We are a small film workshop. For a series in which the viewer travels with a ball down slopes and along streams, we need a passive rolling camera ball: a slope, the water or a hand moves it.

1. One ball this year. A model-making workshop builds it, with no budget for moulds or special tools. One person must be able to put it together by hand.
2. It carries our own camera: 30 g, body 29.5 x 29.5 x 13 mm, lens barrel 15.5 mm across and 14.2 mm long in the middle of the front. Two opposite sides have a boss 4 mm across and 3 mm proud. It takes 6 V and 0.7 W, and stops below 5.4 V. It must come out undamaged for other work.
3. The recorder stands on the bank and has a phono socket (1 V into 75 ohms). We need a live picture with the ball up to 25 m away, and a way to stop it there and fetch it back. Allow 20 N for the snatch.
4. It rolls at up to 1 m/s and hits stones on any side. At that speed the picture may turn over at most 90 times a minute.
5. It passes through a 300 mm opening, with everything that sticks out.
6. The ball alone weighs at most 350 g, and floats.
7. It stays dry inside through a four-hour shoot in fresh water, and when a weir pushes it 0.3 m under.
8. It has no heavy side: centre of mass within 3 mm of the ball's centre.
9. It runs for 4 hours on cells that any shop sells, and switches on and off without being opened.
10. No part of the ball shows in the picture of a lens that sees 120 degrees.
11. Material, bought parts and outside work cost at most €200, camera excluded.

The designer's answer:

**A ball between 212 and 300 mm**

At 1 m/s, 90 turns a minute means at least 667 mm of travel per turn, so the ball must be over 212 mm across. The opening caps it at 300, and a switch and a cable exit will stick out. I take 250 mm: 76 turns a minute, with 50 mm left for what protrudes.

The mass limit picks the material. A clear acrylic sphere of that size with a 3 mm wall weighs pi x 250² x 3 x 1.19 g/cm³ = 700 g, twice the allowance. Polystyrene foam of 20 g/l with a 20 mm wall needs 3.3 litres for both halves, or 67 g. Moulding would give a closed skin, but no mould pays for one ball. The halves are turned from billets, and water-based acrylic closes the cut beads; solvent paint would dissolve them.

Foam also softens the knocks. I count on it crushing at 0.1 MPa, so a sphere of 125 mm radius resists with 2 pi x 125 x 0.1 = 79 N per mm of dent. A 309 g ball at 1 m/s carries 0.15 J and stops in 2 mm. The battery pack, about 0.12 kg, then pushes with 0.12 x 1² / (2 x 0.002), or roughly 30 N on average. The peak can be twice that.

For the picture I weigh radio against cable. A transmitter needs power and money, and doesn't fetch the ball back. Thirty metres of 3 mm coaxial cable carries the picture and is also the recovery line.

**Fitting a lens into the wall**

The camera sits at one pole and looks out through the wall. Glue would spoil it for other work, and screws don't hold in foam. So it is pushed into a square seat 29 mm wide, 0.25 mm tight on each side, with its front face 105 mm from the centre. The lens tip reaches 119.2. A clear PVC window 1 mm thick lies in a seat whose floor is at 120, which leaves 0.8 mm of air.

The window could lie flush with the ball, but then PVC would meet the ground at every turn. Its face is at 121, and the rim of its seat at sqrt(125² - 15.25²) = 124.07, so it lies 3 mm under the foam. At 2 mm, a square hit on the pole would reach it at about 1.04 m/s, but a tilted one at an estimated 0.8. At 3 mm the foam takes up some 0.37 J before a square hit gets there, and an estimated 0.25 J before a tilted one, against the 0.15 J that the ball carries. From the edge of the lens opening the rim is atan(11.25 / 4.87) = 67 degrees off the axis, outside a 120 degree picture.

**Weight in the middle**

Four AA cells in series give 6 V with no regulator. In a two-by-two holder they are the heaviest thing aboard. Placed at the pole opposite the camera, they would outweigh it about threefold in moment, so they belong near the centre. An upright foam block, 100 mm wide and 25 thick, carries them in a pocket cut right through.

The block also does the camera's clamping. Its foot stands in a mortise in the battery half. A saddle at its top presses 0.25 mm onto the camera's back when the ball shuts, with an estimated 10 N. The camera half is bored 0.2 mm larger in radius than the battery half, so that the block's shoulders can't hold the rims apart. Propped at both ends, some 196 mm apart, it sees 30 x (196 / 4 - 59 / 8) = about 1,250 N mm from the 30 N. Across the pocket 2 x 34.25 x 25 mm of foam is left, so the stress is 0.18 MPa, and 0.35 at the peak. The shells' foam breaks at about 0.2, so it would pass the average load thinly and crack at the peak. A cracked block can be glued, but not mid-stream: it is cut from foam that breaks only at 0.5 MPa, some 9 g heavier at 40 g/l. I take this foam to be twice as stiff, so the saddle presses half as far as one of shell foam would. The peak also puts 30 N on its upper end, which the saddle holds by 15 N of friction, so the camera half needs foam stops on either side of that end. But that half comes down aslant, across the block's faces, and a stop would strike them. A straight way down for the last stretch, and the wires' slack for it, have to be worked out together with the stops.

The camera gives 30 g x about 100 mm = 3,000 g mm. The pack sits 6 mm below the seam, and a fifth, unwired cell lies 99 mm down at the block's foot: 120 g x 6 + 23 g x 99 comes to about the same. Lowering the pack another 19 mm or so would save that cell. I accept its 23 g because it goes into this half last, and each gram added beside it shifts the balance by 0.3 mm.

**Keeping water out of a ball that opens**

Latches would load the foam at points. One turn of aluminium tape, 25 mm wide, holds and seals the seam instead. The camera's clamp loads its 12 mm lap with 10 N / (pi x 250 x 12), about 1 kPa. Between the rims lies a 0.5 mm EPDM facing, laser-cut, which keeps painted rim from sticking to painted rim. It has 30 notches on its inside, and it is no seal.

Each degree of warming would add about 1.8 kPa to the tape's lap, which bears only 1.7 kPa for good. So the battery half has a 3 mm hole under a waterproof membrane vent. The vent is 12 mm across and lies 2.5 mm under the foam, out of reach of flat ground.

The cable leaves through a 4 mm hole, 13 degrees below the seam. A knot inside takes the pull. A 25 mm PVC washer under it spreads 20 N over 478 mm², or 0.04 MPa, and sealant beds it and fills the hole. Sideways, 20 N over 4 x 20 mm would be 0.25 MPa, which can crush the hole's edge before the ball turns to follow. So a second 25 mm washer, of printed nylon, is glued flush into the shell round the hole's mouth, and spreads this pull to 0.04 MPa as well. It stays 3 mm clear of the tape.

The switch must work from outside, and a sealed switch would need a large hole and a nut. I put a small slide switch into a latex water balloon on the shell and seal its neck. A printed nylon guard fills the bulb and stands 1 mm above the lever, so flat ground meets the guard first. The sealant bed alone would rest on about 226 mm² x 0.1 MPa = 23 N of foam, and 0.15 J could press the switch some 6.5 mm into the wall. So a printed nylon plate, 39 mm across and 4 mm thick in the middle, is glued flush into the shell under the bed. Its 1,200 mm² cut that to 0.15 J / 120 N = 1.25 mm. Switch and cable sit roughly opposite each other. When the ball rolls about the line between them, both stay off the ground.

A 0.4 A resettable fuse sits on the holder's plus lug, ahead of every lead. The camera draws 0.12 A.

**Putting it together**

The block is glued in first, then, from outside, the switch's plate, the outer cable washer and the vent. The holder gets its fuse and sealed lugs on the bench, away from the foam, then goes into the pocket. A hook-and-loop strap closes over it and the battery connector. Switch and balloon follow, then the cable with washer and knot, the splices, the sealant, the rim facing and the counterweight. The camera half is wired while the two halves lie open side by side. The wires are long enough to turn it over above the other half and press it on. New cells mean slitting the tape, opening the strap and winding fresh tape.

**Against the brief**

- One ball, no moulds, hand assembly: met. Foam parts are turned or routed, and nothing needs a special tool.
- Camera undamaged: met for fitting and removal, as push fits alone hold it once its wires are freed. It should stay in its own half on opening, but I estimate 17 N of grip there against 15 N in the saddle. To be tested.
- Picture at 25 m: 30 m of cable is long enough while the ball floats or rolls about the cable's axis. If it tumbles across that axis, the cable wraps and reach falls to about 15 m: missed there. 25 m then takes 50 m of cable, some 0.8 kg: does the workshop want that, or will 15 m do? Either way, a turn that crosses the window hides the picture until the ball is fetched and unwound. That stays open: the cable needs a guide that keeps it off the window. There is no swivel, so 30 m of rolling puts 38 turns of twist into the cable. The cable weighs an estimated 0.5 kg, or 0.8 at 50 m, more than the ball, so whether the ball can drag it down a gentle slope is to be tested. If not, it needs a lighter cable.
- 20 N snatch: met on paper for the foam, with 0.04 MPa both in line with the hole and sideways. The outer washer, the knot and the cable are to be tested.
- Knocks at 1 m/s: missed. In a hit square to the block's face, the saddle holds only 15 of the 30 N on the block's upper end, which can slip until it has its stops. The block sees 0.35 MPa against 0.5 at the 60 N peak, but isn't shown to hold: the pocket's 1.8 mm corners raise this. Their notch factor has to be worked out; above 1.4, the block must be thicker. On flat ground the window stays out of reach on paper, at up to about 1.5 m/s in a square hit and an estimated 1.2 in a tilted one. This is to be drop-tested on stones too, as a small one reaches into the window's seat, and into the vent's, where it can pierce the membrane and let water in. With 506 mm² of foam under it, or 51 N, the window can be pushed the 0.8 mm onto the lens by 0.04 J: missed, until it gets a wider, stiff bed and the vent a perforated cap. A hit on the switch presses its plate 1.25 mm into the wall. Whether guard and latex bear those 120 N is to be tested. How firmly strap and pocket hold the pack is to be tested.
- 90 turns a minute: met, 76.
- 300 mm opening: met, under 270 over balloon and cable boot.
- 350 g and floating: met at an estimated 309 g, drawing 29 mm of water. The block's stops and the other additions must stay within the 41 g left. This holds only with shells of 20 g/l foam. Foam of 150 g/l would add nearly half a kilo, so the light billets must be ordered.
- Dry for four hours and at 0.3 m: missed on paper until it has a second vent, then to be tested. I count on the vent to level the pressure only while it is out of the water, so I would still keep the ball out of the sun. When the ball floats with its vent under water, one degree of warming overloads the tape's lap, and the camera's 0.7 W can give that. A second vent is needed on the far side.
- Balance: met on paper, 1.8 mm. The moments come to some 290 g mm along the block's width, 190 through its thickness and 400 away from the lens, together 530 g mm over 291 g of pieces and wires. So the switch's plate needs no weight against it. To be reckoned again with the block's stops and the other additions, and checked on the finished ball.
- Four hours: 0.5 Ah / 0.12 A = 4.2 hours before the cells fall to 5.4 V. Little margin; to be tested. Four hours isn't shown, as this leaves out the voltage lost in fuse, switch and contacts. That has to be worked out; if it falls short, the fifth cell must be wired in, with a regulator.
- Switching while shut: possible, but a fingertip has to find a 2 mm lever through the latex, 1 mm under the guard's shoulders. To be tested.
- 120 degree view: met, 2 x atan(11.25 / 4.87) = 133.
- €200: not costed, so not shown; parts, turning and printing must be priced before release. Turned foam instead of a mould, tape instead of latches, cable instead of radio and plain AA cells serve it.

**Not yet in the model that follows**

- Needed before release: stops for the block's upper end, with a way of closing that clears them, the window's bed, a second vent, caps for both vents, the cable's guide, and 50 m of cable unless the workshop chooses 15 m of reach.

design.py (build123d, millimetres) builds the pieces and their assembly, and ends with product, the parts list, where each made piece names the folder of its shop programs. Its other words: bodies: what moves as one, the first standing still; joins: how the copies of a body hold; joints: a tree, each at 0 in the pose drawn; flexible: thin and springy; rocks: how it rocks; cables: drawn only; order: each copy with the way it comes from, and how far; show: about six seconds of the product at work; slack: loose by nature, but captive; spins: how it spins; beside: lies by the product; in_place: wound, tied or threaded where it sits; yearly: how many are made in a year; spec: the ratings, loads, sizes and flows of such a product; drives: what moves each axis. Part 1 of 2:

FILE: design.py
"""A passive foam ball with a CCD camera at one pole, lying open with its halves side by side."""

import math

from build123d import *


PLAY, EDGE_BREAK = 0.1, 0.4  # on small bought parts

# Shells. Each half has the ball's centre as its origin, its rim in z = 0 and its pole at -z.
BALL_R = 125
WALL = 20
CAVITY_R = BALL_R - WALL
CAMERA_CAVITY_R = CAVITY_R + 0.2  # clears the block's shoulders, so that rim meets rim first
RIM_EDGE_R = 1
FLOOR_D = 27  # the boring bar leaves a flat at the pole, where the block's mortise is cut
CAMERA_FLOOR_D = 51  # the camera half's flat is wider, and gives the camera's seat its walls
FLOOR_DEPTH, CAMERA_FLOOR_DEPTH = (math.sqrt(r**2 - (d / 2) ** 2) for r, d in ((CAVITY_R, FLOOR_D), (CAMERA_CAVITY_R, CAMERA_FLOOR_D)))
LEAD_PORT_DIP, CABLE_PORT_DIP = 8, 13  # degrees below the seam, so that the ports and the cable's outer washer clear the seam tape
CABLE_PORT_AT, CABLE_PORT_D = 85, 4
LEAD_PORT_AT, LEAD_PORT_D = -99, 3.5
SEAT_W, SEAT_DEPTH, SEAT_GRIP = 29, 105, 2.5  # a square seat clocks the camera, and squeezes its case with 17 N of friction
SEAT_LEAD_IN = 30  # degrees
LENS_HOLE_D = 16  # leaves the focusing barrel free

# Window, sunk 3 under the rim of its seat, so that the foam alone meets the ground. The lens ends 0.8 behind it
WINDOW_D, WINDOW_T = 30, 1
WINDOW_SEAT_D, WINDOW_SEAT_DEPTH = 30.5, 120

# Seam: rim stops on rim, with a thin rubber facing between them that isn't squeezed. The tape is the seal.
BAND_OUTER_R, BAND_INNER_R, BAND_T = 124, 109, 0.5
NOTCHES, FIRST_NOTCH, NOTCH_W, BAND_LAND = 30, 9, 3.5, 2
TAPE_W, TAPE_T = 25, 0.1  # laps 12 on each half; the camera's clamp puts 1 kPa on it at most, where it bears 1.7 for good

# Block: width along x, thickness along y. Shut, it is held at both ends, and its shoulders just clear the camera half's cavity.
BLOCK_W, BLOCK_T = 100, 25
BLOCK_R = math.sqrt(CAVITY_R**2 - (BLOCK_T / 2) ** 2)  # of foot and shoulders, whose edges lie on the cavity
TENON_W, TENON_Z = 28, -107  # stands in a mortise in the battery half, which locates and clocks the block
MORTISE_R = 3.3  # reliefs in the mortise's corners, and the corners of the counterweight's trough
# The saddle's cheeks squeeze the camera. Their 15 N of friction keep the ball shut while it is taped, and prop the block in a knock.
SADDLE_W, SADDLE_Z, CHEEK_H = 29.25, 92.75, 5  # its floor is pressed 0.25 onto the camera's back, with about 10 N
SADDLE_LEAD_IN = 30  # degrees; it finds a camera that is 2 mm or 9 degrees off
POCKET_W, POCKET_H = 31.5, 59  # squeezes the holder's cheeks and takes its length with 1 of play
PACK_Z = -6  # the pack lies under the seam, against the camera's weight
CUTTER_R = 1.8  # inside corners of pocket and tenon, and reliefs in those of the saddle
GLUE_BEAD = 2  # round the foot

# Cells (IEC LR6) and their two-by-two holder
CELL_D, CELL_L, CELL_PIP_D, CELL_PIP_H = 14.3, 50.3, 5.1, 1.2
HOLDER_W, HOLDER_T, HOLDER_L, HOLDER_END, HOLDER_CORNER_R = 32, 30, 58, 1.5, 5
HOLDER_CHEEK = 20
CELL_PITCH, CRADLE_D = 15.4, 14.8
PACK_Y = (BLOCK_T - HOLDER_T) / 2  # flush with the back of the block
RIVET_D, RIVET_HEAD_D, RIVET_HEAD_T, LINK_W, LINK_T, LUG_L = 2.5, 8, 0.5, 5, 0.4, 9
SPRING_WIRE, SPRING_TURNS, SPRING_BASE_R, SPRING_TIP_R = 0.5, 3, 3.5, 1.7
CONTACT_Z = HOLDER_L / 2 - HOLDER_END - RIVET_HEAD_T
SPRING_FITTED = 2 * CONTACT_Z - CELL_L
SPRING_FREE = 9  # each spring presses its cell onto the plus contact

# Battery connector, under the strap beside the pack
CONNECTOR_W, CONNECTOR_T, CONNECTOR_L = 13, 9, 52
CONNECTOR_PITCH, CONNECTOR_WALL, CONNECTOR_NOSE, PIN_D, WIRE_ENTRY_D, WIRE_ENTRY = 6, 1, 10, 2, 3, 8
CONNECTOR_X, CONNECTOR_Y, CONNECTOR_Z = 23, -(BLOCK_T + CONNECTOR_T) / 2, PACK_Z

# Strap
STRAP_W, STRAP_T, STRAP_BEND_R, STRAP_Z = 20, 1.5, 1.5, PACK_Z
STRAP_LAP_FROM, STRAP_LAP_TO, STRAP_NAP = -32, 12, 0.05  # hooks and loops meet in the lap

# Counterweight: a fifth cell behind the block's foot
WEIGHT_Y, WEIGHT_Z = 22, -99  # it lies in a shallow trough, which seats it and lengthens its lever
PATCH_W, PATCH_LAP = 48, 6

# Camera: origin in its front face, lens toward -z
CAMERA_W, CAMERA_H, CAMERA_CORNER_R = 29.5, 13, 2
LENS_D, LENS_L = 15.5, 14.2
BOSS_D, BOSS_L, BOSS_Z = 4, 3, 7
CAMERA_WALL, POST_D, POST_PITCH = 1, 4.5, 22.5
BOARD_W, BOARD_T, BOARD_Z = 27, 1, 6
CCD_W, CCD_H, CHIP_W, CHIP_H = 10, 2, 9, 1.4
MOUNT_W, MOUNT_NECK, MOUNT_EAR_PITCH, MOUNT_EAR_D = 16, 9, 20, 4  # M12 x 0.5 board lens mount
LENS_THREAD_D, LENS_PITCH, LENS_HEAD, LENS_BORE, GLASS_T = 12, 0.5, 4, 8, 2.5
SCREW_D, SCREW_PITCH, SCREW_L, SCREW_HEAD_D, SCREW_HEAD_H = 1.6, 0.35, 4, 3.2, 1.3
BACK_SCREW_Z = BOARD_Z + BOARD_T + CAMERA_WALL
EAR_HOLES = [(0, y * MOUNT_EAR_PITCH / 2) for y in (-1, 1)]
POST_HOLES = [(x * POST_PITCH / 2, y * POST_PITCH / 2) for x in (-1, 1) for y in (-1, 1)]
BAY_L, BAY_W, BAY_Y = 11, 8, -4.8  # the open bay for the harness plug
PLUG_L, PLUG_H, PLUG_PITCH = 5, 3.5, 1.5
CAPACITOR_L, CAPACITOR_W, CAPACITOR_H = 3.5, 6, 2.8

# Switch: a catalogue slide switch of 0.5 A
SWITCH_L, SWITCH_W, SWITCH_H, SWITCH_TRAVEL = 8.5, 3.7, 3.5, 2
LEVER_L, LEVER_W, LEVER_H, LEVER_SUNK = 2, 1.5, 2, 1
SWITCH_PIN_PITCH, SWITCH_PIN_W, SWITCH_PIN_T, SWITCH_PIN_L = 2.5, 0.6, 0.4, 3.2

# Switch guard: it fills the balloon's bulb, seats the switch and encloses its pins. The lever lies in a scoop, 1 mm under
# the guard's shoulders, where a fingertip reaches it and the ground doesn't
GUARD_FROM, SWITCH_X, SWITCH_Z, SWITCH_PLAY = 25, 34.5, -1, 0.15
SCOOP_L, SCOOP_FLARE = 9, 30
WELL_L, WELL_W, WELL_H, WIRE_WAY_D, WIRE_WAY_DIP = 7, 2.6, 3.6, 3, 22

# Balloon: along x from its mouth
BALLOON_L, BULB_R, NECK_R, NECK_L, BEAD_R, LATEX = 44, 7, 3.2, 14, 1, 0.3
BULB_X = BALLOON_L - BULB_R
BALLOON_DROOP, BALLOON_TUCK, BALLOON_FROM_PORT, BALLOON_LIFT = 24, 6, 6, 4.4
FILLET_FROM, FILLET_TO, FILLET_R = 13, 40, 3  # the sealant that beds the balloon on the shell
PLATE_D, PLATE_AT = 39, 19  # under that bed, 19 degrees from the port: 1,200 mm2 of foam stop a knock on the switch within 1.25 mm
FLUSH_EDGE = 2.5  # edge thickness of this plate and of the cable's outer washer, both let in flush with the ball

# Vent: a self-adhesive membrane over a hole, sunk so that flat ground doesn't reach it
VENT_AT, VENT_HOLE_D, VENT_D, VENT_T, VENT_FLOOR = 115, 3, 12, 0.3, 122

# Wires, sealant and sleeves
WIRE_D, LEAD_D, COAX_D = 1, 1.4, 3
WIRE_PITCH = 1.4  # two wires side by side
CABLE_L = 30000
BLOB_D, BLOB_H, COLLAR_D, COLLAR_H = 28, 6, 8, 1
BOOT_H = 5  # of sealant, where the cable leaves the ball
WASHER_D, WASHER_T, WASHER_Z = 25, 2, 104  # under the knot: a snatch of 20 N puts 0.04 MPa on foam that crushes at 0.1
KNOT = [(0, 0, -1), (2, -1, 4), (4, 2, 6.5), (3.5, 5.5, 6), (0.5, 8.5, 2.5), (-7, 7.5, 3.5), (-7, 3, 6.5), (-3, 1, 6),  # along the seam, up, and off the washer
        (1, 2.5, 3), (5.5, 4.5, 3), (6, 8, 5.5), (-1, 9.5, 6.5), (-4, 6, 4.5), (-4, -2.5, 3.5), (-4.5, -7, 9.5)]
KNOT_EXIT = (-0.3, 0, -1)
SLEEVE_L, SLEEVE_D, LEAD_SLEEVE_D = 11, 2.4, 3
FUSE_D, FUSE_T, FUSE_LEG_D, FUSE_PITCH, FUSE_STAND = 7.4, 3, 0.5, 5.1, 5
FUSE_TAIL_Z, FUSE_TAIL_L, FUSE_SLEEVE_L = 3.5, 5, 8
LUG_SEAL_L, LUG_SEAL_W, LUG_SEAL_H = 22, 7, 2.2
SPLICE_L, SPLICE_D, SPLICE_TAPER = 40, 5, 12
PHONO_PIN_D, PHONO_PIN_L, PHONO_RING_D, PHONO_RING_L = 3.2, 14, 8.3, 7  # standard phono (RCA) plug
PHONO_WALL, PHONO_GRIP_D, PHONO_GRIP_L = 0.5, 11, 24

# How the open halves lie
HALVES_APART = 251
BATTERY_LEAN, CAMERA_LEAN = (-6, 9, -2), (5, 19, -38)
CAMERA_PIVOT = (92, 0, 120)  # the hand turns the camera half over about this spot above its wires, then lowers it along the saddle
TAPE_AT, TAPE_PIVOT = (121, 39), (160, 0, -10)  # where the cut turn of tape waits on the floor, and the spot that it is turned over about


def port(azimuth, dip):
    """A frame at the ball's centre: z runs out through a port, x along the seam."""
    return Rot(0, 0, azimuth) * Rot(0, 90 + dip, 0) * Rot(0, 0, 90)


CABLE_PORT = port(CABLE_PORT_AT, CABLE_PORT_DIP)
VENT_PORT = port(VENT_AT, CABLE_PORT_DIP)
LEAD_PORT = port(LEAD_PORT_AT, LEAD_PORT_DIP) * Rot(0, 0, -BALLOON_DROOP)
PLATE_PORT = LEAD_PORT * Rot(0, PLATE_AT, 0)
PLATE_FLOOR, WASHER_FLOOR = (math.sqrt(BALL_R**2 - (d / 2) ** 2) - FLUSH_EDGE for d in (PLATE_D, WASHER_D))
BALLOON_SEAT = Pos(BALLOON_FROM_PORT, 0, BALL_R + BALLOON_LIFT) * Rot(0, BALLOON_TUCK, 0)
WASHER_SEAT = Pos(0, 0, WASHER_Z - WASHER_T)
LUGS = [Pos(x * CELL_PITCH / 2, -CELL_PITCH / 2, 0) for x in (-1, 1)]  # plus and minus, on top of the holder
LUG_TIP = Pos(0, LEAD_D / 2 - LUG_L, LINK_T)
FUSE_TAIL = Pos(FUSE_PITCH + FUSE_TAIL_L, 0, FUSE_TAIL_Z) * Rot(0, 90, 0)
UP = (Align.CENTER, Align.CENTER, Align.MIN)
DOWN = (Align.CENTER, Align.CENTER, Align.MAX)


def hemisphere(cavity_r, floor_d, floor_depth):
    with BuildPart() as shell:
        with BuildSketch(Plane.XZ) as section:
            with BuildLine():
                RadiusArc((0, -BALL_R), (BALL_R, 0), -BALL_R)
                Line((BALL_R, 0), (cavity_r, 0))
                RadiusArc((cavity_r, 0), (floor_d / 2, -floor_depth), cavity_r)
                Polyline((floor_d / 2, -floor_depth), (0, -floor_depth), (0, -BALL_R))
            make_face()
            fillet(section.vertices().group_by(Axis.Y)[-1], RIM_EDGE_R)
        revolve(axis=Axis.Z)
    return shell.part


def mortise():
    length, width = TENON_W + 2 * PLAY, BLOCK_T + 2 * PLAY
    with BuildSketch() as outline:
        Rectangle(length, width)
        with GridLocations(0, width - 2 * MORTISE_R, 1, 2):
            SlotCenterToCenter(length, 2 * MORTISE_R)
    return outline.sketch


def trough():
    with BuildSketch() as outline:
        with Locations((0, WEIGHT_Y)):
            RectangleRounded(CELL_L + 2 * MORTISE_R, CELL_D, MORTISE_R)
    return outline.sketch


def camera_seat():
    with BuildSketch() as outline:
        RectangleRounded(SEAT_W, SEAT_W, CAMERA_CORNER_R)
    return outline.sketch


def make_battery_shell():
    with BuildPart() as shell:
        add(hemisphere(CAVITY_R, FLOOR_D, FLOOR_DEPTH))
        for frame, d in ((CABLE_PORT, CABLE_PORT_D), (LEAD_PORT, LEAD_PORT_D), (VENT_PORT, VENT_HOLE_D)):
            with Locations(frame * Pos(0, 0, BALL_R - WALL / 2)):
                Cylinder(d / 2, 2 * WALL, mode=Mode.SUBTRACT)
        for frame, d, floor in ((PLATE_PORT, PLATE_D, PLATE_FLOOR), (CABLE_PORT, WASHER_D, WASHER_FLOOR), (VENT_PORT, VENT_D, VENT_FLOOR)):
            with Locations(frame * Pos(0, 0, floor)):
                Cylinder(d / 2 + PLAY, WALL, align=UP, mode=Mode.SUBTRACT)
        for outline, floor in ((mortise(), TENON_Z - PLAY), (trough(), WEIGHT_Z - CELL_D / 2)):
            with BuildSketch(Plane.XY.offset(floor)):
                add(outline)
            extrude(amount=WALL, mode=Mode.SUBTRACT)
    return shell.part


def make_camera_shell():
    with BuildPart() as shell:
        add(hemisphere(CAMERA_CAVITY_R, CAMERA_FLOOR_D, CAMERA_FLOOR_DEPTH))
        with BuildSketch(Plane.XY.offset(-SEAT_DEPTH)):
            add(camera_seat())
        extrude(amount=WALL, mode=Mode.SUBTRACT)
        with BuildSketch(Plane.XY.offset(SEAT_GRIP - SEAT_DEPTH)):
            add(camera_seat())
        extrude(amount=CAMERA_H, taper=-SEAT_LEAD_IN, mode=Mode.SUBTRACT)
        with Locations((0, 0, -CAMERA_FLOOR_DEPTH)):
            Cylinder(LENS_HOLE_D / 2, WALL, align=DOWN, mode=Mode.SUBTRACT)
        with Locations((0, 0, -WINDOW_SEAT_DEPTH)):
            Cylinder(WINDOW_SEAT_D / 2, WALL, align=DOWN, mode=Mode.SUBTRACT)
    return shell.part


def make_window():
    with BuildPart() as window:
        with BuildSketch():
            Circle(WINDOW_D / 2)
        extrude(amount=WINDOW_T)
    return window.part


def band_tooth():
    """One pitch of the band's inner edge: into a notch and out of it."""
    return [(BAND_INNER_R, -NOTCH_W / 2), (BAND_OUTER_R - BAND_LAND, 0), (BAND_INNER_R, NOTCH_W / 2)]


def make_rim_band():
    with BuildPart() as band:
        with BuildSketch():
            Circle(BAND_OUTER_R)
            edge = [Vector(p).rotate(Axis.Z, k * 360 / NOTCHES) for k in range(NOTCHES) for p in band_tooth()]
            Polygon(*edge, align=None, mode=Mode.SUBTRACT)
        extrude(amount=BAND_T)
    return band.part


def block_outline(corner_r):
    """The block's face with tenon, saddle and pocket, whose inside corners have this radius."""
    side, cheek, flare = BLOCK_W / 2, SADDLE_W / 2, SADDLE_W * math.tan(math.radians(SADDLE_LEAD_IN))
    foot = -math.sqrt(BLOCK_R**2 - side**2)
    shoulder = BAND_T - foot
    with BuildSketch() as outline:
        with BuildLine():
            ThreePointArc((-side, foot), (0, -BLOCK_R), (side, foot))
            Line((side, foot), (side, shoulder))
            ThreePointArc((side, shoulder), (0, BAND_T + BLOCK_R), (-side, shoulder))
            Line((-side, shoulder), (-side, foot))
        make_face()
        Rectangle(TENON_W, -TENON_Z, align=(Align.CENTER, Align.MAX))
        fillet(outline.vertices().group_by(Axis.Y)[1], corner_r)
        with Locations((0, SADDLE_Z + SADDLE_W / 2)):
            RectangleRounded(SADDLE_W, SADDLE_W, corner_r, mode=Mode.SUBTRACT)
        with Locations((0, SADDLE_Z + CHEEK_H)):
            Polygon((-cheek, 0), (cheek, 0), (cheek + flare, SADDLE_W), (-cheek - flare, SADDLE_W), align=None, mode=Mode.SUBTRACT)
        with Locations((0, BAND_T + CAMERA_FLOOR_DEPTH - PLAY)):  # clears the flat round the camera's seat
            Rectangle(BLOCK_W, WALL, align=(Align.CENTER, Align.MIN), mode=Mode.SUBTRACT)
        with Locations((0, PACK_Z)):
            RectangleRounded(POCKET_W, POCKET_H, corner_r, mode=Mode.SUBTRACT)
    return outline.sketch


def make_block():
    with BuildPart() as block:
        with BuildSketch(Plane.XZ):
            add(block_outline(CUTTER_R))
            with Locations((0, SADDLE_Z + CHEEK_H / 2)), GridLocations(SADDLE_W - 2 * CUTTER_R, 0, 2, 1):
                SlotCenterToCenter(CHEEK_H, 2 * CUTTER_R, rotation=90, mode=Mode.SUBTRACT)
        extrude(amount=BLOCK_T / 2, both=True)
    return block.part


def make_foot_glue():
    with BuildPart() as bead:
        with BuildSketch():
            RectangleRounded(BLOCK_W + 2 * GLUE_BEAD, BLOCK_T + 2 * GLUE_BEAD, GLUE_BEAD)
            Rectangle(BLOCK_W, BLOCK_T, mode=Mode.SUBTRACT)
        extrude(amount=-FLOOR_DEPTH)
        Sphere(CAVITY_R, mode=Mode.INTERSECT)
        Sphere(CAVITY_R - GLUE_BEAD, mode=Mode.SUBTRACT)
    return bead.part


def strap_path():
    """Corners of the strap's middle line: over the connector, round the block, and back onto itself."""
    x, y = (BLOCK_W + STRAP_T) / 2, (BLOCK_T + STRAP_T) / 2
    crest = Vector(CONNECTOR_X - CONNECTOR_W / 2, -y - CONNECTOR_T)
    under = Vector(-x, STRAP_T - y)
    along = (crest - under).normalized()
    lap = Vector(along.Y, -along.X) * (STRAP_T + STRAP_NAP)
    inner = lambda at: under + along * ((at - under.X) / along.X)
    outer = lambda at: inner(at - lap.X) + lap
    return [inner(STRAP_LAP_FROM), crest, crest + Vector(CONNECTOR_W, 0), Vector(x, -y), Vector(x, y), Vector(-x, y), outer(-x), outer(STRAP_LAP_TO)]


def make_strap():
    with BuildPart() as strap:
        with BuildLine() as middle:
            FilletPolyline(*strap_path(), radius=STRAP_BEND_R + STRAP_T / 2)
        with BuildSketch(Plane(middle.line @ 0, x_dir=(0, 0, 1), z_dir=middle.line % 0)):
            Rectangle(STRAP_W, STRAP_T)
        sweep(path=middle.line)
    return strap.part


def make_cell():
    with BuildPart() as cell:
        Cylinder(CELL_D / 2, CELL_L - CELL_PIP_H, align=UP)
        chamfer(cell.edges().filter_by(GeomType.CIRCLE), EDGE_BREAK)
        Cylinder(CELL_PIP_D / 2, CELL_L, align=UP)
    return cell.part


def make_holder():
    room = HOLDER_L - 2 * HOLDER_END
    with BuildPart() as holder:
        with BuildSketch():
            RectangleRounded(HOLDER_W, HOLDER_T, HOLDER_CORNER_R)
        extrude(amount=HOLDER_L / 2, both=True)
        with BuildSketch():  # four cradles, open to the front and the back
            with GridLocations(CELL_PITCH, CELL_PITCH + HOLDER_T, 2, 2):
                SlotCenterToCenter(HOLDER_T, CRADLE_D, rotation=90)
            with GridLocations(0, HOLDER_CHEEK + HOLDER_T, 1, 2):
                Rectangle(HOLDER_W, HOLDER_T)
        extrude(amount=room / 2, both=True, mode=Mode.SUBTRACT)
        with GridLocations(CELL_PITCH, CELL_PITCH, 2, 2):
            Cylinder(RIVET_D / 2, HOLDER_L, mode=Mode.SUBTRACT)
    return holder.part


def contact_rivet():
    """Its head lies inside the holder's end wall, whose outer face is z = 0."""
    with BuildPart() as rivet:
        Cylinder(RIVET_D / 2, HOLDER_END, align=DOWN)
        with Locations((0, 0, -HOLDER_END)):
            Cylinder(RIVET_HEAD_D / 2, RIVET_HEAD_T, align=DOWN)
    return rivet.part


def make_holder_link():
    with BuildPart() as link:
        with BuildSketch():
            SlotCenterToCenter(CELL_PITCH, LINK_W)
        extrude(amount=LINK_T)
        with GridLocations(CELL_PITCH, 0, 2, 1):
            add(contact_rivet())
    return link.part


def make_holder_terminal():
    with BuildPart() as terminal:
        with BuildSketch():
            Circle(LINK_W / 2)
            Rectangle(RIVET_D, LUG_L, align=(Align.CENTER, Align.MAX))
        extrude(amount=LINK_T)
        add(contact_rivet())
    return terminal.part


def make_cell_spring():
    steps = 8 * SPRING_TURNS
    radius = lambda k: SPRING_BASE_R + (SPRING_TIP_R - SPRING_BASE_R) * k / steps
    height = lambda k: SPRING_WIRE / 2 + (SPRING_FITTED - SPRING_WIRE) * k / steps
    with BuildPart() as spring:
        with BuildLine() as coil:
            Spline(*[Vector(radius(k), 0, height(k)).rotate(Axis.Z, 45 * k) for k in range(steps + 1)])
        with BuildSketch(Plane(coil.line @ 0, z_dir=coil.line % 0)):
            Circle(SPRING_WIRE / 2)
        sweep(path=coil.line)
    return spring.part


def connector_half():
    """A housing from z = 0 to its wire end, with two wire entries."""
    with BuildPart() as half:
        with BuildSketch():
            RectangleRounded(CONNECTOR_W, CONNECTOR_T, CONNECTOR_WALL)
        extrude(amount=CONNECTOR_L / 2)
        with Locations((0, 0, CONNECTOR_L / 2)), GridLocations(CONNECTOR_PITCH, 0, 2, 1):
            Hole(WIRE_ENTRY_D / 2, WIRE_ENTRY)
        with GridLocations(CONNECTOR_PITCH, 0, 2, 1):
            Cylinder(PIN_D / 2, CONNECTOR_L, mode=Mode.SUBTRACT)
    return half.part


def connector_nose(play):
    """The plug's keyed nose: one round way and one square way."""
    way = CONNECTOR_PITCH - CONNECTOR_WALL + play
    with BuildSketch() as nose:
        with Locations((-CONNECTOR_PITCH / 2, 0)):
            Circle(way / 2)
        with Locations((CONNECTOR_PITCH / 2, 0)):
            Rectangle(way, way)
    return nose.sketch


def make_battery_socket():
    with BuildPart() as socket:
        add(connector_half())
        extrude(connector_nose(2 * PLAY), amount=CONNECTOR_NOSE, mode=Mode.SUBTRACT)
    return socket.part


def make_battery_plug():
    with BuildPart() as plug:
        add(connector_half())
        extrude(connector_nose(0), amount=-CONNECTOR_NOSE)
        with GridLocations(CONNECTOR_PITCH, 0, 2, 1):
            Cylinder(PIN_D / 2, CONNECTOR_L, mode=Mode.SUBTRACT)
    return plug.part


def make_connector_contact():
    with BuildPart() as contact:
        Cylinder(PIN_D / 2, CONNECTOR_L - 2 * WIRE_ENTRY)
    return contact.part


def make_weight_tape():
    """Down the back of the block, over the counterweight and onto the floor of the cavity."""
    face, r = BLOCK_T / 2, CELL_D / 2

    def covered(lift):
        """What the tape lies on, and so much more."""
        with BuildPart(mode=Mode.PRIVATE) as ground:
            with BuildSketch(Plane.YZ):
                with Locations((face + lift, WEIGHT_Z)):
                    Rectangle(face, 2 * WALL, align=(Align.MAX, Align.CENTER))
                with Locations((WEIGHT_Y + r + lift, WEIGHT_Z + r + lift)):
                    RectangleRounded(2 * WALL, 2 * WALL, r + lift, align=(Align.MAX, Align.MAX))
            extrude(amount=CELL_L, both=True)
        return ground.part

    with BuildPart() as tape:
        with Locations((0, 0, WEIGHT_Z + r + PATCH_LAP)):
            Box(PATCH_W, WEIGHT_Y + r + PATCH_LAP, WALL, align=(Align.CENTER, Align.MIN, Align.MAX))
        Sphere(CAVITY_R, mode=Mode.INTERSECT)
        add(covered(0), mode=Mode.SUBTRACT)
        with BuildPart(mode=Mode.SUBTRACT):
            Sphere(CAVITY_R - TAPE_T)
            add(covered(TAPE_T), mode=Mode.SUBTRACT)
    return tape.part


def make_seam_tape():
    """One turn, in the shape that it has when it is rubbed down on the shut ball."""
    with BuildPart() as tape:
        with BuildSketch(Plane.XZ):
            Circle(BALL_R + TAPE_T)
            Circle(BALL_R, mode=Mode.SUBTRACT)
            Rectangle(2 * BALL_R, TAPE_W, align=(Align.MIN, Align.CENTER), mode=Mode.INTERSECT)
        revolve(axis=Axis.Z)
    return tape.part


def make_camera_case():
    inside = CAMERA_W - 2 * CAMERA_WALL
    with BuildPart() as case:
        with BuildSketch():
            RectangleRounded(CAMERA_W, CAMERA_W, CAMERA_CORNER_R)
        extrude(amount=CAMERA_H - CAMERA_WALL)
        with BuildSketch(Plane.XY.offset(CAMERA_WALL)):
            RectangleRounded(inside, inside, CAMERA_CORNER_R - CAMERA_WALL)
        extrude(amount=CAMERA_H, mode=Mode.SUBTRACT)
        with GridLocations(POST_PITCH, POST_PITCH, 2, 2):
            Cylinder(POST_D / 2, BOARD_Z, align=UP)
        with Locations((0, 0, BOARD_Z)), GridLocations(POST_PITCH, POST_PITCH, 2, 2):
            Hole(SCREW_D / 2, SCREW_L)
        Cylinder(LENS_D / 2, CAMERA_WALL, align=UP, mode=Mode.SUBTRACT)
        with Locations((-CAMERA_W / 2, BAY_Y, BOARD_Z + BOARD_T)):
            Box(4 * CAMERA_WALL, BAY_W, CAMERA_H, align=UP, mode=Mode.SUBTRACT)
        with Locations((0, 0, BOSS_Z)), GridLocations(CAMERA_W + BOSS_L, 0, 2, 1):  # for a bracket, which the ball doesn't use
            Cylinder(BOSS_D / 2, BOSS_L, rotation=(0, 90, 0))
    return case.part


def make_camera_back():
    with BuildPart() as cover:
        with BuildSketch(Plane.XY.offset(CAMERA_H)):
            RectangleRounded(CAMERA_W, CAMERA_W, CAMERA_CORNER_R)
            with Locations((-CAMERA_W / 2, BAY_Y)):
                Rectangle(2 * BAY_L, BAY_W, mode=Mode.SUBTRACT)
        extrude(amount=-CAMERA_WALL)
        with Locations((0, 0, CAMERA_H)), GridLocations(POST_PITCH, POST_PITCH, 2, 2):
            Cylinder(POST_D / 2, CAMERA_H - BOARD_Z - BOARD_T, align=DOWN)
            CounterBoreHole(SCREW_D / 2 + PLAY, SCREW_HEAD_D / 2 + PLAY, CAMERA_H - BACK_SCREW_Z)
    return cover.part


def make_camera_board():
    with BuildPart() as board:
        with BuildSketch(Plane.XY.offset(BOARD_Z)):
            RectangleRounded(BOARD_W, BOARD_W, CAMERA_WALL)
            with Locations(*EAR_HOLES, *POST_HOLES):
                Circle(SCREW_D / 2 + PLAY, mode=Mode.SUBTRACT)
        extrude(amount=BOARD_T)
    return board.part


def make_camera_sensor():
    with BuildPart() as sensor:
        with Locations((0, 0, BOARD_Z)):
            Box(CCD_W, CCD_W, CCD_H, align=DOWN)
    return sensor.part


def make_camera_processor():
    with BuildPart() as chip:
        with Locations((CHIP_W / 2, 0, BOARD_Z + BOARD_T)):
            Box(CHIP_W, CHIP_W, CHIP_H, align=UP)
    return chip.part


def make_camera_capacitor():
    with BuildPart() as capacitor:
        with Locations((BAY_L - CAMERA_W / 2 - CAPACITOR_L / 2, BAY_Y, BOARD_Z + BOARD_T)):
            Box(CAPACITOR_L, CAPACITOR_W, CAPACITOR_H, align=UP)
        fillet(capacitor.edges().group_by(Axis.Z)[-1], EDGE_BREAK)
    return capacitor.part


def make_camera_plug():
    with BuildPart() as plug:
        with Locations((-BOARD_W / 2, BAY_Y, BOARD_Z + BOARD_T)):
            Box(PLUG_L, BAY_W - CAMERA_WALL, PLUG_H, align=(Align.MIN, Align.CENTER, Align.MIN))
        with BuildSketch(Plane.YZ.offset(-BOARD_W / 2)):
            with Locations((BAY_Y, BOARD_Z + BOARD_T + PLUG_H / 2)), GridLocations(PLUG_PITCH, 0, 4, 1):
                Circle((WIRE_D + PLAY) / 2)
        extrude(amount=PLUG_L / 2, mode=Mode.SUBTRACT)
    return plug.part


def make_lens_mount():
    with BuildPart() as mount:
        with BuildSketch(Plane.XY.offset(BOARD_Z)):
            Rectangle(MOUNT_W, MOUNT_W)
            SlotCenterToCenter(MOUNT_EAR_PITCH, MOUNT_EAR_D, rotation=90)
        extrude(amount=CAMERA_WALL - BOARD_Z)
        with Locations((0, 0, BOARD_Z)):
            Cylinder(LENS_D / 2, BOARD_Z + MOUNT_NECK, align=DOWN)
            Hole(LENS_THREAD_D / 2)
            Box(LENS_THREAD_D, LENS_THREAD_D, 2 * CCD_H, align=DOWN, mode=Mode.SUBTRACT)
            with Locations(*EAR_HOLES):
                Hole(SCREW_D / 2, SCREW_L)
    return mount.part


def make_lens_barrel():
    with BuildPart() as barrel:
        with Locations((0, 0, -LENS_L)):
            Cylinder(LENS_D / 2, LENS_HEAD, align=UP)
            chamfer(barrel.edges().filter_by(GeomType.CIRCLE), EDGE_BREAK)
            Cylinder(LENS_THREAD_D / 2, LENS_L, align=UP)
            Cylinder(LENS_BORE / 2, LENS_L, align=UP, mode=Mode.SUBTRACT)
    return barrel.part


def make_lens_glass():
    with BuildPart() as glass:
        with BuildSketch(Plane.XZ):
            with BuildLine():
                Polyline((0, 0), (0, GLASS_T), (LENS_BORE / 2, GLASS_T), (LENS_BORE / 2, GLASS_T / 2))
                TangentArc((0, 0), (LENS_BORE / 2, GLASS_T / 2), tangent=(1, 0))
            make_face()
        revolve(axis=Axis.Z)
    return glass.part


def make_camera_screw():
    with BuildPart() as screw:
        Cylinder(SCREW_HEAD_D / 2, SCREW_HEAD_H, align=UP)
        fillet(screw.edges().group_by(Axis.Z)[-1], SCREW_HEAD_H / 2)
        Cylinder(SCREW_D / 2, SCREW_L, align=DOWN)
    return screw.part


def make_switch_body():
    with BuildPart() as body:
        Box(SWITCH_L, SWITCH_W, SWITCH_H, align=UP)
        with Locations((0, 0, SWITCH_H)):
            Box(LEVER_L + SWITCH_TRAVEL, LEVER_W + 2 * PLAY, LEVER_SUNK, align=DOWN, mode=Mode.SUBTRACT)
        with GridLocations(SWITCH_PIN_PITCH, 0, 3, 1):
            Box(SWITCH_PIN_W, SWITCH_PIN_T, SWITCH_PIN_L, align=DOWN)
    return body.part


def make_switch_lever():
    with BuildPart() as lever:  # at the off end of its travel
        with Locations((-SWITCH_TRAVEL / 2, 0, SWITCH_H - LEVER_SUNK)):
            Box(LEVER_L, LEVER_W, LEVER_H + LEVER_SUNK, align=UP)
    return lever.part


def balloon_form(inset):
    """The balloon's solid form, less inset all round."""
    neck, bulb = NECK_R - inset, BULB_R - inset
    with BuildPart() as form:
        with BuildSketch():
            with BuildLine():
                Polyline((BULB_X + bulb, 0), (0, 0), (0, neck), (NECK_L, neck))
                Spline((NECK_L, neck), (BULB_X, bulb), tangents=((1, 0), (1, 0)))
                RadiusArc((BULB_X, bulb), (BULB_X + bulb, 0), bulb)
            make_face()
        revolve(axis=Axis.X)
    return form.part


def make_balloon():
    with BuildPart() as balloon:
        add(balloon_form(0))
        Torus(NECK_R + LATEX / 2, BEAD_R, rotation=(0, 90, 0))
        add(balloon_form(LATEX), mode=Mode.SUBTRACT)
    return balloon.part


def make_switch_guard():
    floor, flare = SWITCH_Z + SWITCH_H, BULB_R * math.tan(math.radians(SCOOP_FLARE))
    with BuildPart() as guard:
        add(balloon_form(LATEX))
        split(bisect_by=Plane.YZ.offset(GUARD_FROM), keep=Keep.TOP)
        with BuildSketch(Plane.XZ):  # the finger's scoop
            with Locations((SWITCH_X, floor)):
                Polygon((-SCOOP_L / 2, 0), (SCOOP_L / 2, 0), (SCOOP_L / 2 + flare, BULB_R), (-SCOOP_L / 2 - flare, BULB_R), align=None)
        extrude(amount=BULB_R, both=True, mode=Mode.SUBTRACT)
        with Locations((SWITCH_X, 0, SWITCH_Z)):  # the seat, and under it the well for pins and solder joints
            Box(SWITCH_L + 2 * SWITCH_PLAY, SWITCH_W + 2 * SWITCH_PLAY, SWITCH_H, align=UP, mode=Mode.SUBTRACT)
            Box(WELL_L, WELL_W, WELL_H, align=DOWN, mode=Mode.SUBTRACT)
        with Locations(Pos(GUARD_FROM, 0, 0) * Rot(0, 90 + WIRE_WAY_DIP, 0)):
            Cylinder(WIRE_WAY_D / 2, 2 * (SWITCH_X - SWITCH_PIN_PITCH - GUARD_FROM), mode=Mode.SUBTRACT)
    return guard.part


def make_neck_sealant():
    """It fills the neck up to the guard, round both wires."""
    with BuildPart() as sealant:
        add(balloon_form(LATEX))
        split(bisect_by=Plane.YZ.offset(GUARD_FROM), keep=Keep.BOTTOM)
        with BuildSketch(Plane.YZ):
            with GridLocations(WIRE_PITCH, 0, 2, 1):
                Circle(WIRE_D / 2)
        extrude(amount=GUARD_FROM, mode=Mode.SUBTRACT)
    return sealant.part


def make_balloon_sealant():
    with BuildPart() as sealant:
        with BuildSketch(Plane.XY.offset(BALL_R - FILLET_R)):
            with Locations((BALLOON_FROM_PORT + (FILLET_FROM + FILLET_TO) / 2, FILLET_R / 2)):
                SlotOverall(FILLET_TO - FILLET_FROM, 3 * FILLET_R)
        extrude(amount=3 * FILLET_R, both=True)
        Sphere(BALL_R + FILLET_R, mode=Mode.INTERSECT, rotation=(90, 0, 0))
        Sphere(BALL_R, mode=Mode.SUBTRACT, rotation=(90, 0, 0))
        add(BALLOON_SEAT * balloon_form(0), mode=Mode.SUBTRACT)
    return sealant.part


def port_filling(hole_d, inner_d, inner_h, outer_h):
    """Sealant that fills a port along z, with a bead inside the shell and a collar outside it."""
    on = lambda radius, r: (r, math.sqrt(radius**2 - r**2))
    edge = on(CAVITY_R, inner_d / 2)
    with BuildPart() as filling:
        with BuildSketch(Plane.XZ):
            with BuildLine():
                Bezier((0, CAVITY_R - inner_h), (inner_d / 2, CAVITY_R - inner_h), edge)
                RadiusArc(edge, on(CAVITY_R, hole_d / 2), -CAVITY_R)
                Line(on(CAVITY_R, hole_d / 2), on(BALL_R, hole_d / 2))
                RadiusArc(on(BALL_R, hole_d / 2), on(BALL_R, COLLAR_D / 2), BALL_R)
                Polyline(on(BALL_R, COLLAR_D / 2), (hole_d / 2, BALL_R + outer_h), (0, BALL_R + outer_h), (0, CAVITY_R - inner_h))
            make_face()
        revolve(axis=Axis.Z)
    return filling.part


def flush_disc(d, floor):
    """A disc let into the shell and domed like the ball, whose centre is its origin."""
    with BuildPart() as disc:
        with Locations((0, 0, floor)):
            Cylinder(d / 2, WALL, align=UP)
        Sphere(BALL_R, mode=Mode.INTERSECT, rotation=(90, 0, 0))
    return disc.part


def make_switch_plate():
    return flush_disc(PLATE_D, PLATE_FLOOR)


def make_cable_washer():
    """Round the mouth of the cable's hole, against a sideways pull."""
    with BuildPart() as washer:
        add(flush_disc(WASHER_D, WASHER_FLOOR))
        Cylinder(CABLE_PORT_D / 2, BALL_R + WALL, align=UP, mode=Mode.SUBTRACT)
    return washer.part


def make_vent():
    with BuildPart() as vent:
        Cylinder(VENT_D / 2, VENT_T, align=UP)
    return vent.part


def make_knot_washer():
    with BuildPart() as washer:
        with BuildSketch():
            Circle(WASHER_D / 2)
            Circle(CABLE_PORT_D / 2, mode=Mode.SUBTRACT)
        extrude(amount=WASHER_T)
    return washer.part


def knot_path():
    return [(x, y, WASHER_Z - WASHER_T - off) for x, y, off in KNOT]


def make_cable_knot():
    """The stretch of the video cable that runs through the wall and is tied in an overhand knot inside it."""
    with BuildPart() as knot:
        with BuildLine() as middle:
            Line((0, 0, BALL_R + BOOT_H), knot_path()[0])
            Spline(*knot_path(), tangents=((0, 0, -1), KNOT_EXIT), tangent_scalars=(1, 1))
        with BuildSketch(Plane.XY.offset(BALL_R + BOOT_H)):
            Circle(COAX_D / 2)
        sweep(path=middle.line)
    return knot.part


def make_cable_sealant():
    """It beds the washer, sets the knot so that it can't draw tighter, and fills the port."""
    with BuildPart() as sealant:
        add(port_filling(CABLE_PORT_D, BLOB_D, BLOB_H, BOOT_H))
        with Locations(WASHER_SEAT):
            Cylinder(WASHER_D / 2, WASHER_T, align=UP, mode=Mode.SUBTRACT)
        add(make_cable_knot(), mode=Mode.SUBTRACT)
    return sealant.part


def make_lead_sealant():
    with BuildPart() as sealant:
        add(port_filling(LEAD_PORT_D, COLLAR_D, COLLAR_H, COLLAR_H))
        with GridLocations(0, WIRE_PITCH, 1, 2):
            Cylinder(WIRE_D / 2, BALL_R + WALL, align=UP, mode=Mode.SUBTRACT)
    return sealant.part


def sleeve(outside, bore, length):
    with BuildPart() as tube:
        Cylinder(outside / 2, length)
        chamfer(tube.edges().filter_by(GeomType.CIRCLE), (outside - bore) / 4)
        Hole(bore / 2)
    return tube.part


def make_wire_sleeve():
    return sleeve(SLEEVE_D, WIRE_D, SLEEVE_L)


def make_lead_sleeve():
    """Shrunk onto the joint of the thick lead and the thin wire."""
    with BuildPart() as tube:
        add(sleeve(LEAD_SLEEVE_D, WIRE_D, SLEEVE_L))
        Cylinder(LEAD_D / 2, SLEEVE_L, align=DOWN, mode=Mode.SUBTRACT)
    return tube.part


def make_fuse():
    """One leg is bent to lie along the plus lug, whose tip is the origin; the other is bent aside to meet the red lead."""
    middle, lying = FUSE_STAND + FUSE_D / 2, FUSE_LEG_D / 2
    legs = [[(0, 0, middle), (0, 0, lying), (0, FUSE_TAIL_L, lying)], [(FUSE_PITCH, 0, middle), (FUSE_PITCH, 0, FUSE_TAIL_Z), FUSE_TAIL.position]]
    with BuildPart() as fuse:
        with Locations((FUSE_PITCH / 2, 0, middle)):
            Cylinder(FUSE_D / 2, FUSE_T, rotation=(90, 0, 0))
        fillet(fuse.edges().filter_by(GeomType.CIRCLE), FUSE_T / 4)
        for corners in legs:
            with BuildLine() as leg:
                FilletPolyline(*corners, radius=FUSE_LEG_D)
            with BuildSketch(Plane(leg.line @ 0, z_dir=leg.line % 0)):
                Circle(FUSE_LEG_D / 2)
            sweep(path=leg.line)
    return fuse.part


def make_fuse_sleeve():
    """Shrunk onto the joint of the fuse's leg and the thick lead."""
    with BuildPart() as tube:
        add(sleeve(SLEEVE_D, FUSE_LEG_D, FUSE_SLEEVE_L))
        Cylinder(LEAD_D / 2, FUSE_SLEEVE_L, align=UP, mode=Mode.SUBTRACT)
    return tube.part


def make_lug_sealant():
    """It covers both lugs and their solder joints, and so all the metal ahead of the fuse."""
    plus, minus = (lug * LUG_TIP for lug in LUGS)
    with BuildPart() as sealant:
        with Locations((0, plus.position.Y - LEAD_D, 0)):
            Box(LUG_SEAL_L, LUG_SEAL_W, LUG_SEAL_H, align=(Align.CENTER, Align.MIN, Align.MIN))
        fillet(sealant.edges().filter_by(Axis.Z) + sealant.edges().group_by(Axis.Z)[-1], EDGE_BREAK)
        for lug in LUGS:
            add(lug * make_holder_terminal(), mode=Mode.SUBTRACT)
        add(plus * make_fuse(), mode=Mode.SUBTRACT)
        with Locations(minus * Pos(0, 0, LEAD_D / 2) * Rot(0, 90, 0)):
            Cylinder(LEAD_D / 2 + PLAY, LUG_SEAL_L, align=UP, mode=Mode.SUBTRACT)
    return sealant.part


def make_video_splice():
    """Tape wound thick over the joints, and running out onto the cable and the wires."""
    end, thick, bore = SPLICE_L / 2, SPLICE_D / 2, COAX_D / 2
    with BuildPart() as splice:
        with BuildSketch(Plane.XZ):
            Polygon((bore, -end), (bore + EDGE_BREAK, -end), (thick, SPLICE_TAPER - end), (thick, end - SPLICE_TAPER), (bore + EDGE_BREAK, end), (bore, end), align=None)
        revolve(axis=Axis.Z)
    return splice.part


def make_phono_grip():
    return sleeve(PHONO_GRIP_D, COAX_D + PLAY, PHONO_GRIP_L)


def make_phono_contacts():
    with BuildPart() as contacts:
        Cylinder(PHONO_PIN_D / 2, PHONO_PIN_L, align=UP)
        fillet(contacts.edges().group_by(Axis.Z)[-1], PHONO_PIN_D / 3)
        Cylinder(PHONO_RING_D / 2 + PHONO_WALL, PHONO_RING_L, align=UP)
        with BuildSketch(Plane.XY.offset(PHONO_RING_L)):
            Circle(PHONO_RING_D / 2)
            Circle(PHONO_PIN_D / 2, mode=Mode.SUBTRACT)
        extrude(amount=PHONO_WALL - PHONO_RING_L, mode=Mode.SUBTRACT)
    return contacts.part

# Places
BATTERY_HALF = Pos(-HALVES_APART / 2, 0, BALL_R) * Rot(*BATTERY_LEAN)
CAMERA_HALF = Pos(HALVES_APART / 2, 0, BALL_R) * Rot(*CAMERA_LEAN)
SHUT = BATTERY_HALF * Pos(0, 0, BAND_T) * Rot(0, 180, 0) * Rot(0, 0, -90)  # the camera's bosses face the open ends of the saddle
TAPE_WAITING = Pos(*TAPE_AT, TAPE_W / 2)
TAPE_ON_SEAM = BATTERY_HALF * Pos(0, 0, BAND_T / 2) * Rot(0, 180, 0) * Rot(0, 0, -20)
PACK = BATTERY_HALF * Pos(0, PACK_Y, PACK_Z)
CONNECTOR = BATTERY_HALF * Pos(CONNECTOR_X, CONNECTOR_Y, CONNECTOR_Z)
CAMERA = CAMERA_HALF * Pos(0, 0, -SEAT_DEPTH)
BALLOON = BATTERY_HALF * LEAD_PORT * BALLOON_SEAT
SWITCH = BALLOON * Pos(SWITCH_X, 0, SWITCH_Z)
PLUS_SLEEVE = BATTERY_HALF * Plane((78, 10, 9), z_dir=(-10, -1, -4)).location
RED_SLEEVE = BATTERY_HALF * Plane((38, -33, -15), z_dir=(12, 0, 2)).location
SPLICE = BATTERY_HALF * Plane((37, 53, -6), z_dir=(9, -24, 10)).location
PHONO = Plane((52, -207, PHONO_GRIP_D / 2), z_dir=(3, -4, 0)).location

# The cells stand plus up and plus down in turn: front left, front right, back right, back left.
CELL_SLOTS = [PACK * Pos(x * CELL_PITCH / 2, y * CELL_PITCH / 2, 0) * Rot(0 if x == y else 180, 0, 0) for x, y in ((-1, -1), (1, -1), (1, 1), (-1, 1))]
HOLDER_TOP, HOLDER_BOTTOM = PACK * Pos(0, 0, HOLDER_L / 2), PACK * Rot(180, 0, 0) * Pos(0, 0, HOLDER_L / 2)
LINKS = [HOLDER_TOP * Pos(0, CELL_PITCH / 2, 0), *(HOLDER_BOTTOM * Pos(x * CELL_PITCH / 2, 0, 0) * Rot(0, 0, 90) for x in (-1, 1))]
TERMINALS = [HOLDER_TOP * lug for lug in LUGS]
FUSE = TERMINALS[0] * LUG_TIP

if __name__ == "__main__":
    cell, spring, link, terminal = make_cell(), make_cell_spring(), make_holder_link(), make_holder_terminal()
    contact, screw, glass = make_connector_contact(), make_camera_screw(), make_lens_glass()
    assembly = Compound(children=[
        BATTERY_HALF * make_battery_shell(),  # Battery shell-1
        BATTERY_HALF * Rot(0, 0, FIRST_NOTCH) * make_rim_band(),  # Rim band-1
        BATTERY_HALF * make_block(),  # Block-1
        BATTERY_HALF * make_foot_glue(),  # Foot glue-1
        PACK * make_holder(),  # Holder-1
        *[place * link for place in LINKS],  # Holder link
        *[place * terminal for place in TERMINALS],  # Holder terminal
        *[slot * Pos(0, 0, -CONTACT_Z) * spring for slot in CELL_SLOTS],  # Cell spring
        *[slot * Pos(0, 0, CONTACT_Z - CELL_L) * cell for slot in CELL_SLOTS],  # Cell
        CONNECTOR * make_battery_socket(),  # Battery socket-1
        CONNECTOR * Rot(180, 0, 0) * make_battery_plug(),  # Battery plug-1
        *[CONNECTOR * Pos(x * CONNECTOR_PITCH / 2, 0, 0) * contact for x in (-1, 1)],  # Connector contact
        BATTERY_HALF * Pos(0, 0, STRAP_Z) * make_strap(),  # Strap-1
        BATTERY_HALF * Pos(-CELL_L / 2, WEIGHT_Y, WEIGHT_Z) * Rot(0, 90, 0) * cell,  # Counterweight-1
        BATTERY_HALF * make_weight_tape(),  # Weight tape-1
        BATTERY_HALF * PLATE_PORT * make_switch_plate(),  # Switch plate-1
        BATTERY_HALF * CABLE_PORT * make_cable_washer(),  # Cable washer-1
        BATTERY_HALF * VENT_PORT * Pos(0, 0, VENT_FLOOR) * make_vent(),  # Vent-1
        BATTERY_HALF * CABLE_PORT * WASHER_SEAT * make_knot_washer(),  # Knot washer-1
        BATTERY_HALF * CABLE_PORT * make_cable_knot(),  # Cable knot-1
        BATTERY_HALF * CABLE_PORT * make_cable_sealant(),  # Cable sealant-1
        BATTERY_HALF * LEAD_PORT * make_lead_sealant(),  # Lead sealant-1
        BATTERY_HALF * LEAD_PORT * make_balloon_sealant(),  # Balloon sealant-1
        BALLOON * make_balloon(),  # Balloon-1
        BALLOON * make_neck_sealant(),  # Neck sealant-1
        BALLOON * make_switch_guard(),  # Switch guard-1
        SWITCH * make_switch_body(),  # Switch body-1
        SWITCH * make_switch_lever(),  # Switch lever-1
        FUSE * make_fuse(),  # Fuse-1
        FUSE * FUSE_TAIL * make_fuse_sleeve(),  # Fuse sleeve-1
        HOLDER_TOP * make_lug_sealant(),  # Lug sealant-1
        PLUS_SLEEVE * make_lead_sleeve(),  # Lead sleeve-1
        RED_SLEEVE * make_wire_sleeve(),  # Wire sleeve-1
        SPLICE * make_video_splice(),  # Video splice-1
        PHONO * make_phono_grip(),  # Phono grip-1
        PHONO * Pos(0, 0, PHONO_GRIP_L / 2) * make_phono_contacts(),  # Phono contacts-1
        CAMERA_HALF * make_camera_shell(),  # Camera shell-1
        CAMERA_HALF * Pos(0, 0, -WINDOW_SEAT_DEPTH - WINDOW_T) * make_window(),  # Window-1
        CAMERA * make_camera_case(),  # Camera case-1
        CAMERA * make_camera_back(),  # Camera back-1
        CAMERA * make_camera_board(),  # Camera board-1
        CAMERA * make_camera_sensor(),  # Camera sensor-1
        CAMERA * make_camera_processor(),  # Camera processor-1
        CAMERA * make_camera_capacitor(),  # Camera capacitor-1
        CAMERA * make_camera_plug(),  # Camera plug-1
        CAMERA * make_lens_mount(),  # Lens mount-1
        CAMERA * make_lens_barrel(),  # Lens barrel-1
        *[place * glass for place in (CAMERA * Pos(0, 0, EDGE_BREAK - LENS_L), CAMERA * Rot(180, 0, 0))],  # Lens glass
        *[CAMERA * Pos(x, y, BOARD_Z + BOARD_T) * screw for x, y in EAR_HOLES],  # Camera screw
        *[CAMERA * Pos(x, y, BACK_SCREW_Z) * screw for x, y in POST_HOLES],  # Camera screw
        TAPE_WAITING * make_seam_tape(),  # Seam tape-1
    ])


def hand_move(name, body, start, end, about, first, begins):
    """A hand shifts a loose piece and turns it over about a spot beside the battery half; it begins with the slide or the turn."""
    lying, laid, pivot = Plane(start), Plane(end), (BATTERY_HALF * Pos(about)).position
    axis = (laid.x_dir - lying.x_dir).cross(laid.z_dir - lying.z_dir).normalized()
    axis *= -math.copysign(1, axis.Y)
    before, after = (v - axis * v.dot(axis) for v in (lying.z_dir, laid.z_dir))
    turn = before.get_signed_angle(after, axis) % 360
    if begins == "slide":
        shift = pivot + (laid.origin - pivot).rotate(Axis((0, 0, 0), axis), -turn) - lying.origin
        at, begun = pivot - shift, shift.length
    else:
        shift = laid.origin - pivot - (lying.origin - pivot).rotate(Axis((0, 0, 0), axis), turn)
        at, begun = pivot, turn
    return {"name": name, "type": "turn-slide", "on": "battery half", "moves": body, "at": at, "axis": shift.normalized(), "about": axis,
            "range": {"slide": [0, shift.length], "turn": [0, turn]}, "loose": True, "after": {**first, f"{name}.{begins}": begun}}


def part_way(joint, slide, turn):
    """These shares of a hand's move."""
    return {f"{joint['name']}.{kind}": share * joint["range"][kind][1] for kind, share in (("slide", slide), ("turn", turn))}


def thread(male, d, pitch, z0, z1, at=(0, 0)):
    return {"male": male, "d": d, "pitch": pitch, "from": [*at, z0], "to": [*at, z1]}


def way(frame, x, y, z):
    """A direction given in a frame."""
    return ((frame * Pos(x, y, z)).position - frame.position).normalized()


def run(body, frame, *points):
    """Points of a cable, given in a frame: x, y, z, and three more numbers where its heading is fixed."""
    return [[body, (frame * Pos(p[:3])).position, *([way(frame, *p[3:])] if p[3:] else [])] for p in points]


def free(*points):
    """A wire lying free in the battery half."""
    return run("battery half", BATTERY_HALF, *points)


def by_pack(*points):
    """A lead lying against the block, with its heights from the middle of the pack."""
    return run("battery half", BATTERY_HALF * Pos(0, 0, PACK_Z), *points)


def straight(frame, z0, z1, x=0, y=0, body="battery half"):
    """A straight stretch along the z of a frame."""
    return run(body, frame, *[(x, y, z, 0, 0, z1 - z0) for z in (z0, z1)])


def to_camera(pole, *points):
    """Down the camera half and into one pole of the camera's plug."""
    y, z = BAY_Y + (pole - 1.5) * PLUG_PITCH, BOARD_Z + BOARD_T + PLUG_H / 2
    return run("camera half", CAMERA_HALF, *points) + run("camera half", CAMERA, *[(x, y, z, 1, 0, 0) for x in (-CAMERA_W / 2 - 1, (PLUG_L - BOARD_W) / 2)])


def to_switch(side, pin):
    """Out through the wall, down the balloon's neck and onto a pin of the switch."""
    y = side * WIRE_PITCH / 2
    neck = run("battery half", BALLOON, *[(x, y, 0, 1, 0, 0) for x in (-BEAD_R, GUARD_FROM)])
    tag = run("battery half", SWITCH, *[(x, y, -SWITCH_PIN_L / 2, 1, 0, 0) for x in (-WELL_L / 2, pin * SWITCH_PIN_PITCH)])
    return straight(BATTERY_HALF * LEAD_PORT, CAVITY_R - COLLAR_H, BALL_R + COLLAR_H / 2, y=y) + neck + tag


def from_lug(terminal):
    """Soldered flat onto the tip of a holder's lug."""
    return run("battery half", terminal * LUG_TIP, *[(x, 0, LEAD_D / 2, 1, 0, 0) for x in (0, LINK_W)])


def from_connector(end, pole):
    """From a contact out of the connector's upper (1) or lower (-1) end."""
    return straight(CONNECTOR, end * (CONNECTOR_L / 2 - WIRE_ENTRY), end * CONNECTOR_L / 2, x=pole * CONNECTOR_PITCH / 2)


def back(points):
    """The same stretch, run the other way."""
    return [[body, point, *(-h for h in heading)] for body, point, *heading in points[::-1]]


def cable(d, finish, *stretches):
    """A cable through its stretches; where no heading is fixed, it follows its neighbours."""
    through = [p for stretch in stretches for p in stretch]
    for before, here, after in zip(through, through[1:], through[2:]):
        if len(here) == 2:
            here.append(((here[1] - before[1]).normalized() + (after[1] - here[1]).normalized()).normalized())
    return {"d": d, "finish": finish, "through": through}


CLOSE = hand_move("close", "camera half", CAMERA_HALF, SHUT, CAMERA_PIVOT, {}, "turn")
TAPE = hand_move("tape", "seam tape", TAPE_WAITING, TAPE_ON_SEAM, TAPE_PIVOT, part_way(CLOSE, 1, 1), "slide")
CAMERA_UNIT = "CCD camera 1/4 inch, 542 x 497 pixels, 6 V 0.7 W, 29.5 x 29.5 x 13 with lens 15.5 x 14.2"
HOLDER_UNIT = f"battery holder 4 x AA, two by two, 58 x 32 x 30, solder lugs, springs {SPRING_FREE} free, 6 V"
CONNECTOR_UNIT = "two-pole keyed battery connector, 52 x 13 x 9"
SWITCH_UNIT = "slide switch SPDT 0.5 A 50 V, 8.5 x 3.7, 2 mm travel, lever 2"
PHONO_UNIT = "phono plug, 75 ohm"
SEALANT = {"bought": "bathroom sealant, solvent-free", "material": "rubber", "finish": "#d0d6e0 plastic"}  # silicone, put on wet, and its own adhesive
SHRINK_SLEEVE = {"bought": "heat-shrink sleeve, adhesive-lined", "material": "rubber", "finish": "black rubber"}
CAMERA_PARTS = ["Camera case-1", "Camera back-1", "Camera board-1", "Camera sensor-1", "Camera processor-1", "Camera capacitor-1", "Camera plug-1",
                "Lens mount-1", "Lens barrel-1", "Lens glass-1", "Lens glass-2", *(f"Camera screw-{k}" for k in range(1, 7))]
HOLDER_PARTS = ["Holder-1", "Holder link-1", "Holder link-2", "Holder link-3", "Holder terminal-1", "Holder terminal-2", *(f"Cell spring-{k}" for k in range(1, 5))]
BATTERY_UP, BATTERY_FRONT, CAMERA_UP = way(BATTERY_HALF, 0, 0, 1), way(BATTERY_HALF, 0, -1, 0), way(CAMERA_HALF, 0, 0, 1)
CABLE_OUT = way(BATTERY_HALF * CABLE_PORT, 0, 0, 1)
RED, BLUE, BLACK = "#c02840 plastic", "#28407a plastic", "black plastic"
ON_FLOOR = [(-142, 78, COAX_D / 2, -1, -2, 0)] + [(x, y, COAX_D / 2) for x, y in ((-166, 25), (-161, -38), (-122, -78), (-79, -85), (-44, -83), (-25, -93), (1, -135), (25, -170))]
ROLLED_OUT = round(math.degrees(CABLE_L / BALL_R))

product = {
    "name": "Foam camera ball",
    "yearly": 1,
    "pieces": {
        "Battery shell": {"folder": "battery_shell", "material": "foam", "finish": "white foam"},
        "Camera shell": {"folder": "camera_shell", "material": "foam", "finish": "white foam"},
        "Block": {"folder": "block", "material": "foam", "finish": "white foam"},  # polystyrene of 40 g/l that breaks only at 0.5 MPa; the shells have 20 g/l
        "Rim band": {"folder": "rim_band", "material": "rubber EPDM", "finish": "black rubber"},
        "Knot washer": {"folder": "knot_washer", "material": "PVC", "finish": "clear"},
        "Switch guard": {"folder": "switch_guard", "material": "PA12", "finish": "white plastic"},
        "Switch plate": {"folder": "switch_plate", "material": "PA12", "finish": "white plastic"},
        "Cable washer": {"folder": "cable_washer", "material": "PA12", "finish": "white plastic"},
        "Vent": {"bought": "waterproof membrane vent, self-adhesive, 12 mm", "material": "PET", "finish": "white plastic", "grams": 0.05},
        "Window": {"folder": "window", "material": "PVC", "finish": "clear"},
        "Strap": {"folder": "strap", "material": "fabric", "finish": "black fabric"},  # nylon hook-and-loop tape
        "Foot glue": {"bought": "waterproof adhesive for polystyrene foam", "material": "rubber", "finish": "#e0dcc0 plastic"},
        "Holder": {"bought": HOLDER_UNIT, "material": "PP", "finish": "#d8dade plastic", "grams": 9},
        "Holder link": {"bought": HOLDER_UNIT, "material": "steel", "finish": "nickel", "grams": 0.9},
        "Holder terminal": {"bought": HOLDER_UNIT, "material": "steel", "finish": "nickel", "grams": 0.4},
        "Cell spring": {"bought": HOLDER_UNIT, "material": "spring steel", "finish": "nickel", "grams": 0.08, "flexible": True},
        "Cell": {"bought": "CELL AA", "finish": "#8a7430 paint", "grams": 23},
        "Counterweight": {"bought": "CELL AA", "finish": "#8a7430 paint", "grams": 23},  # unwired: only a weight, opposite the camera
        "Weight tape": {"bought": "clear adhesive tape, 48 wide", "material": "PET", "finish": "clear", "flexible": True},
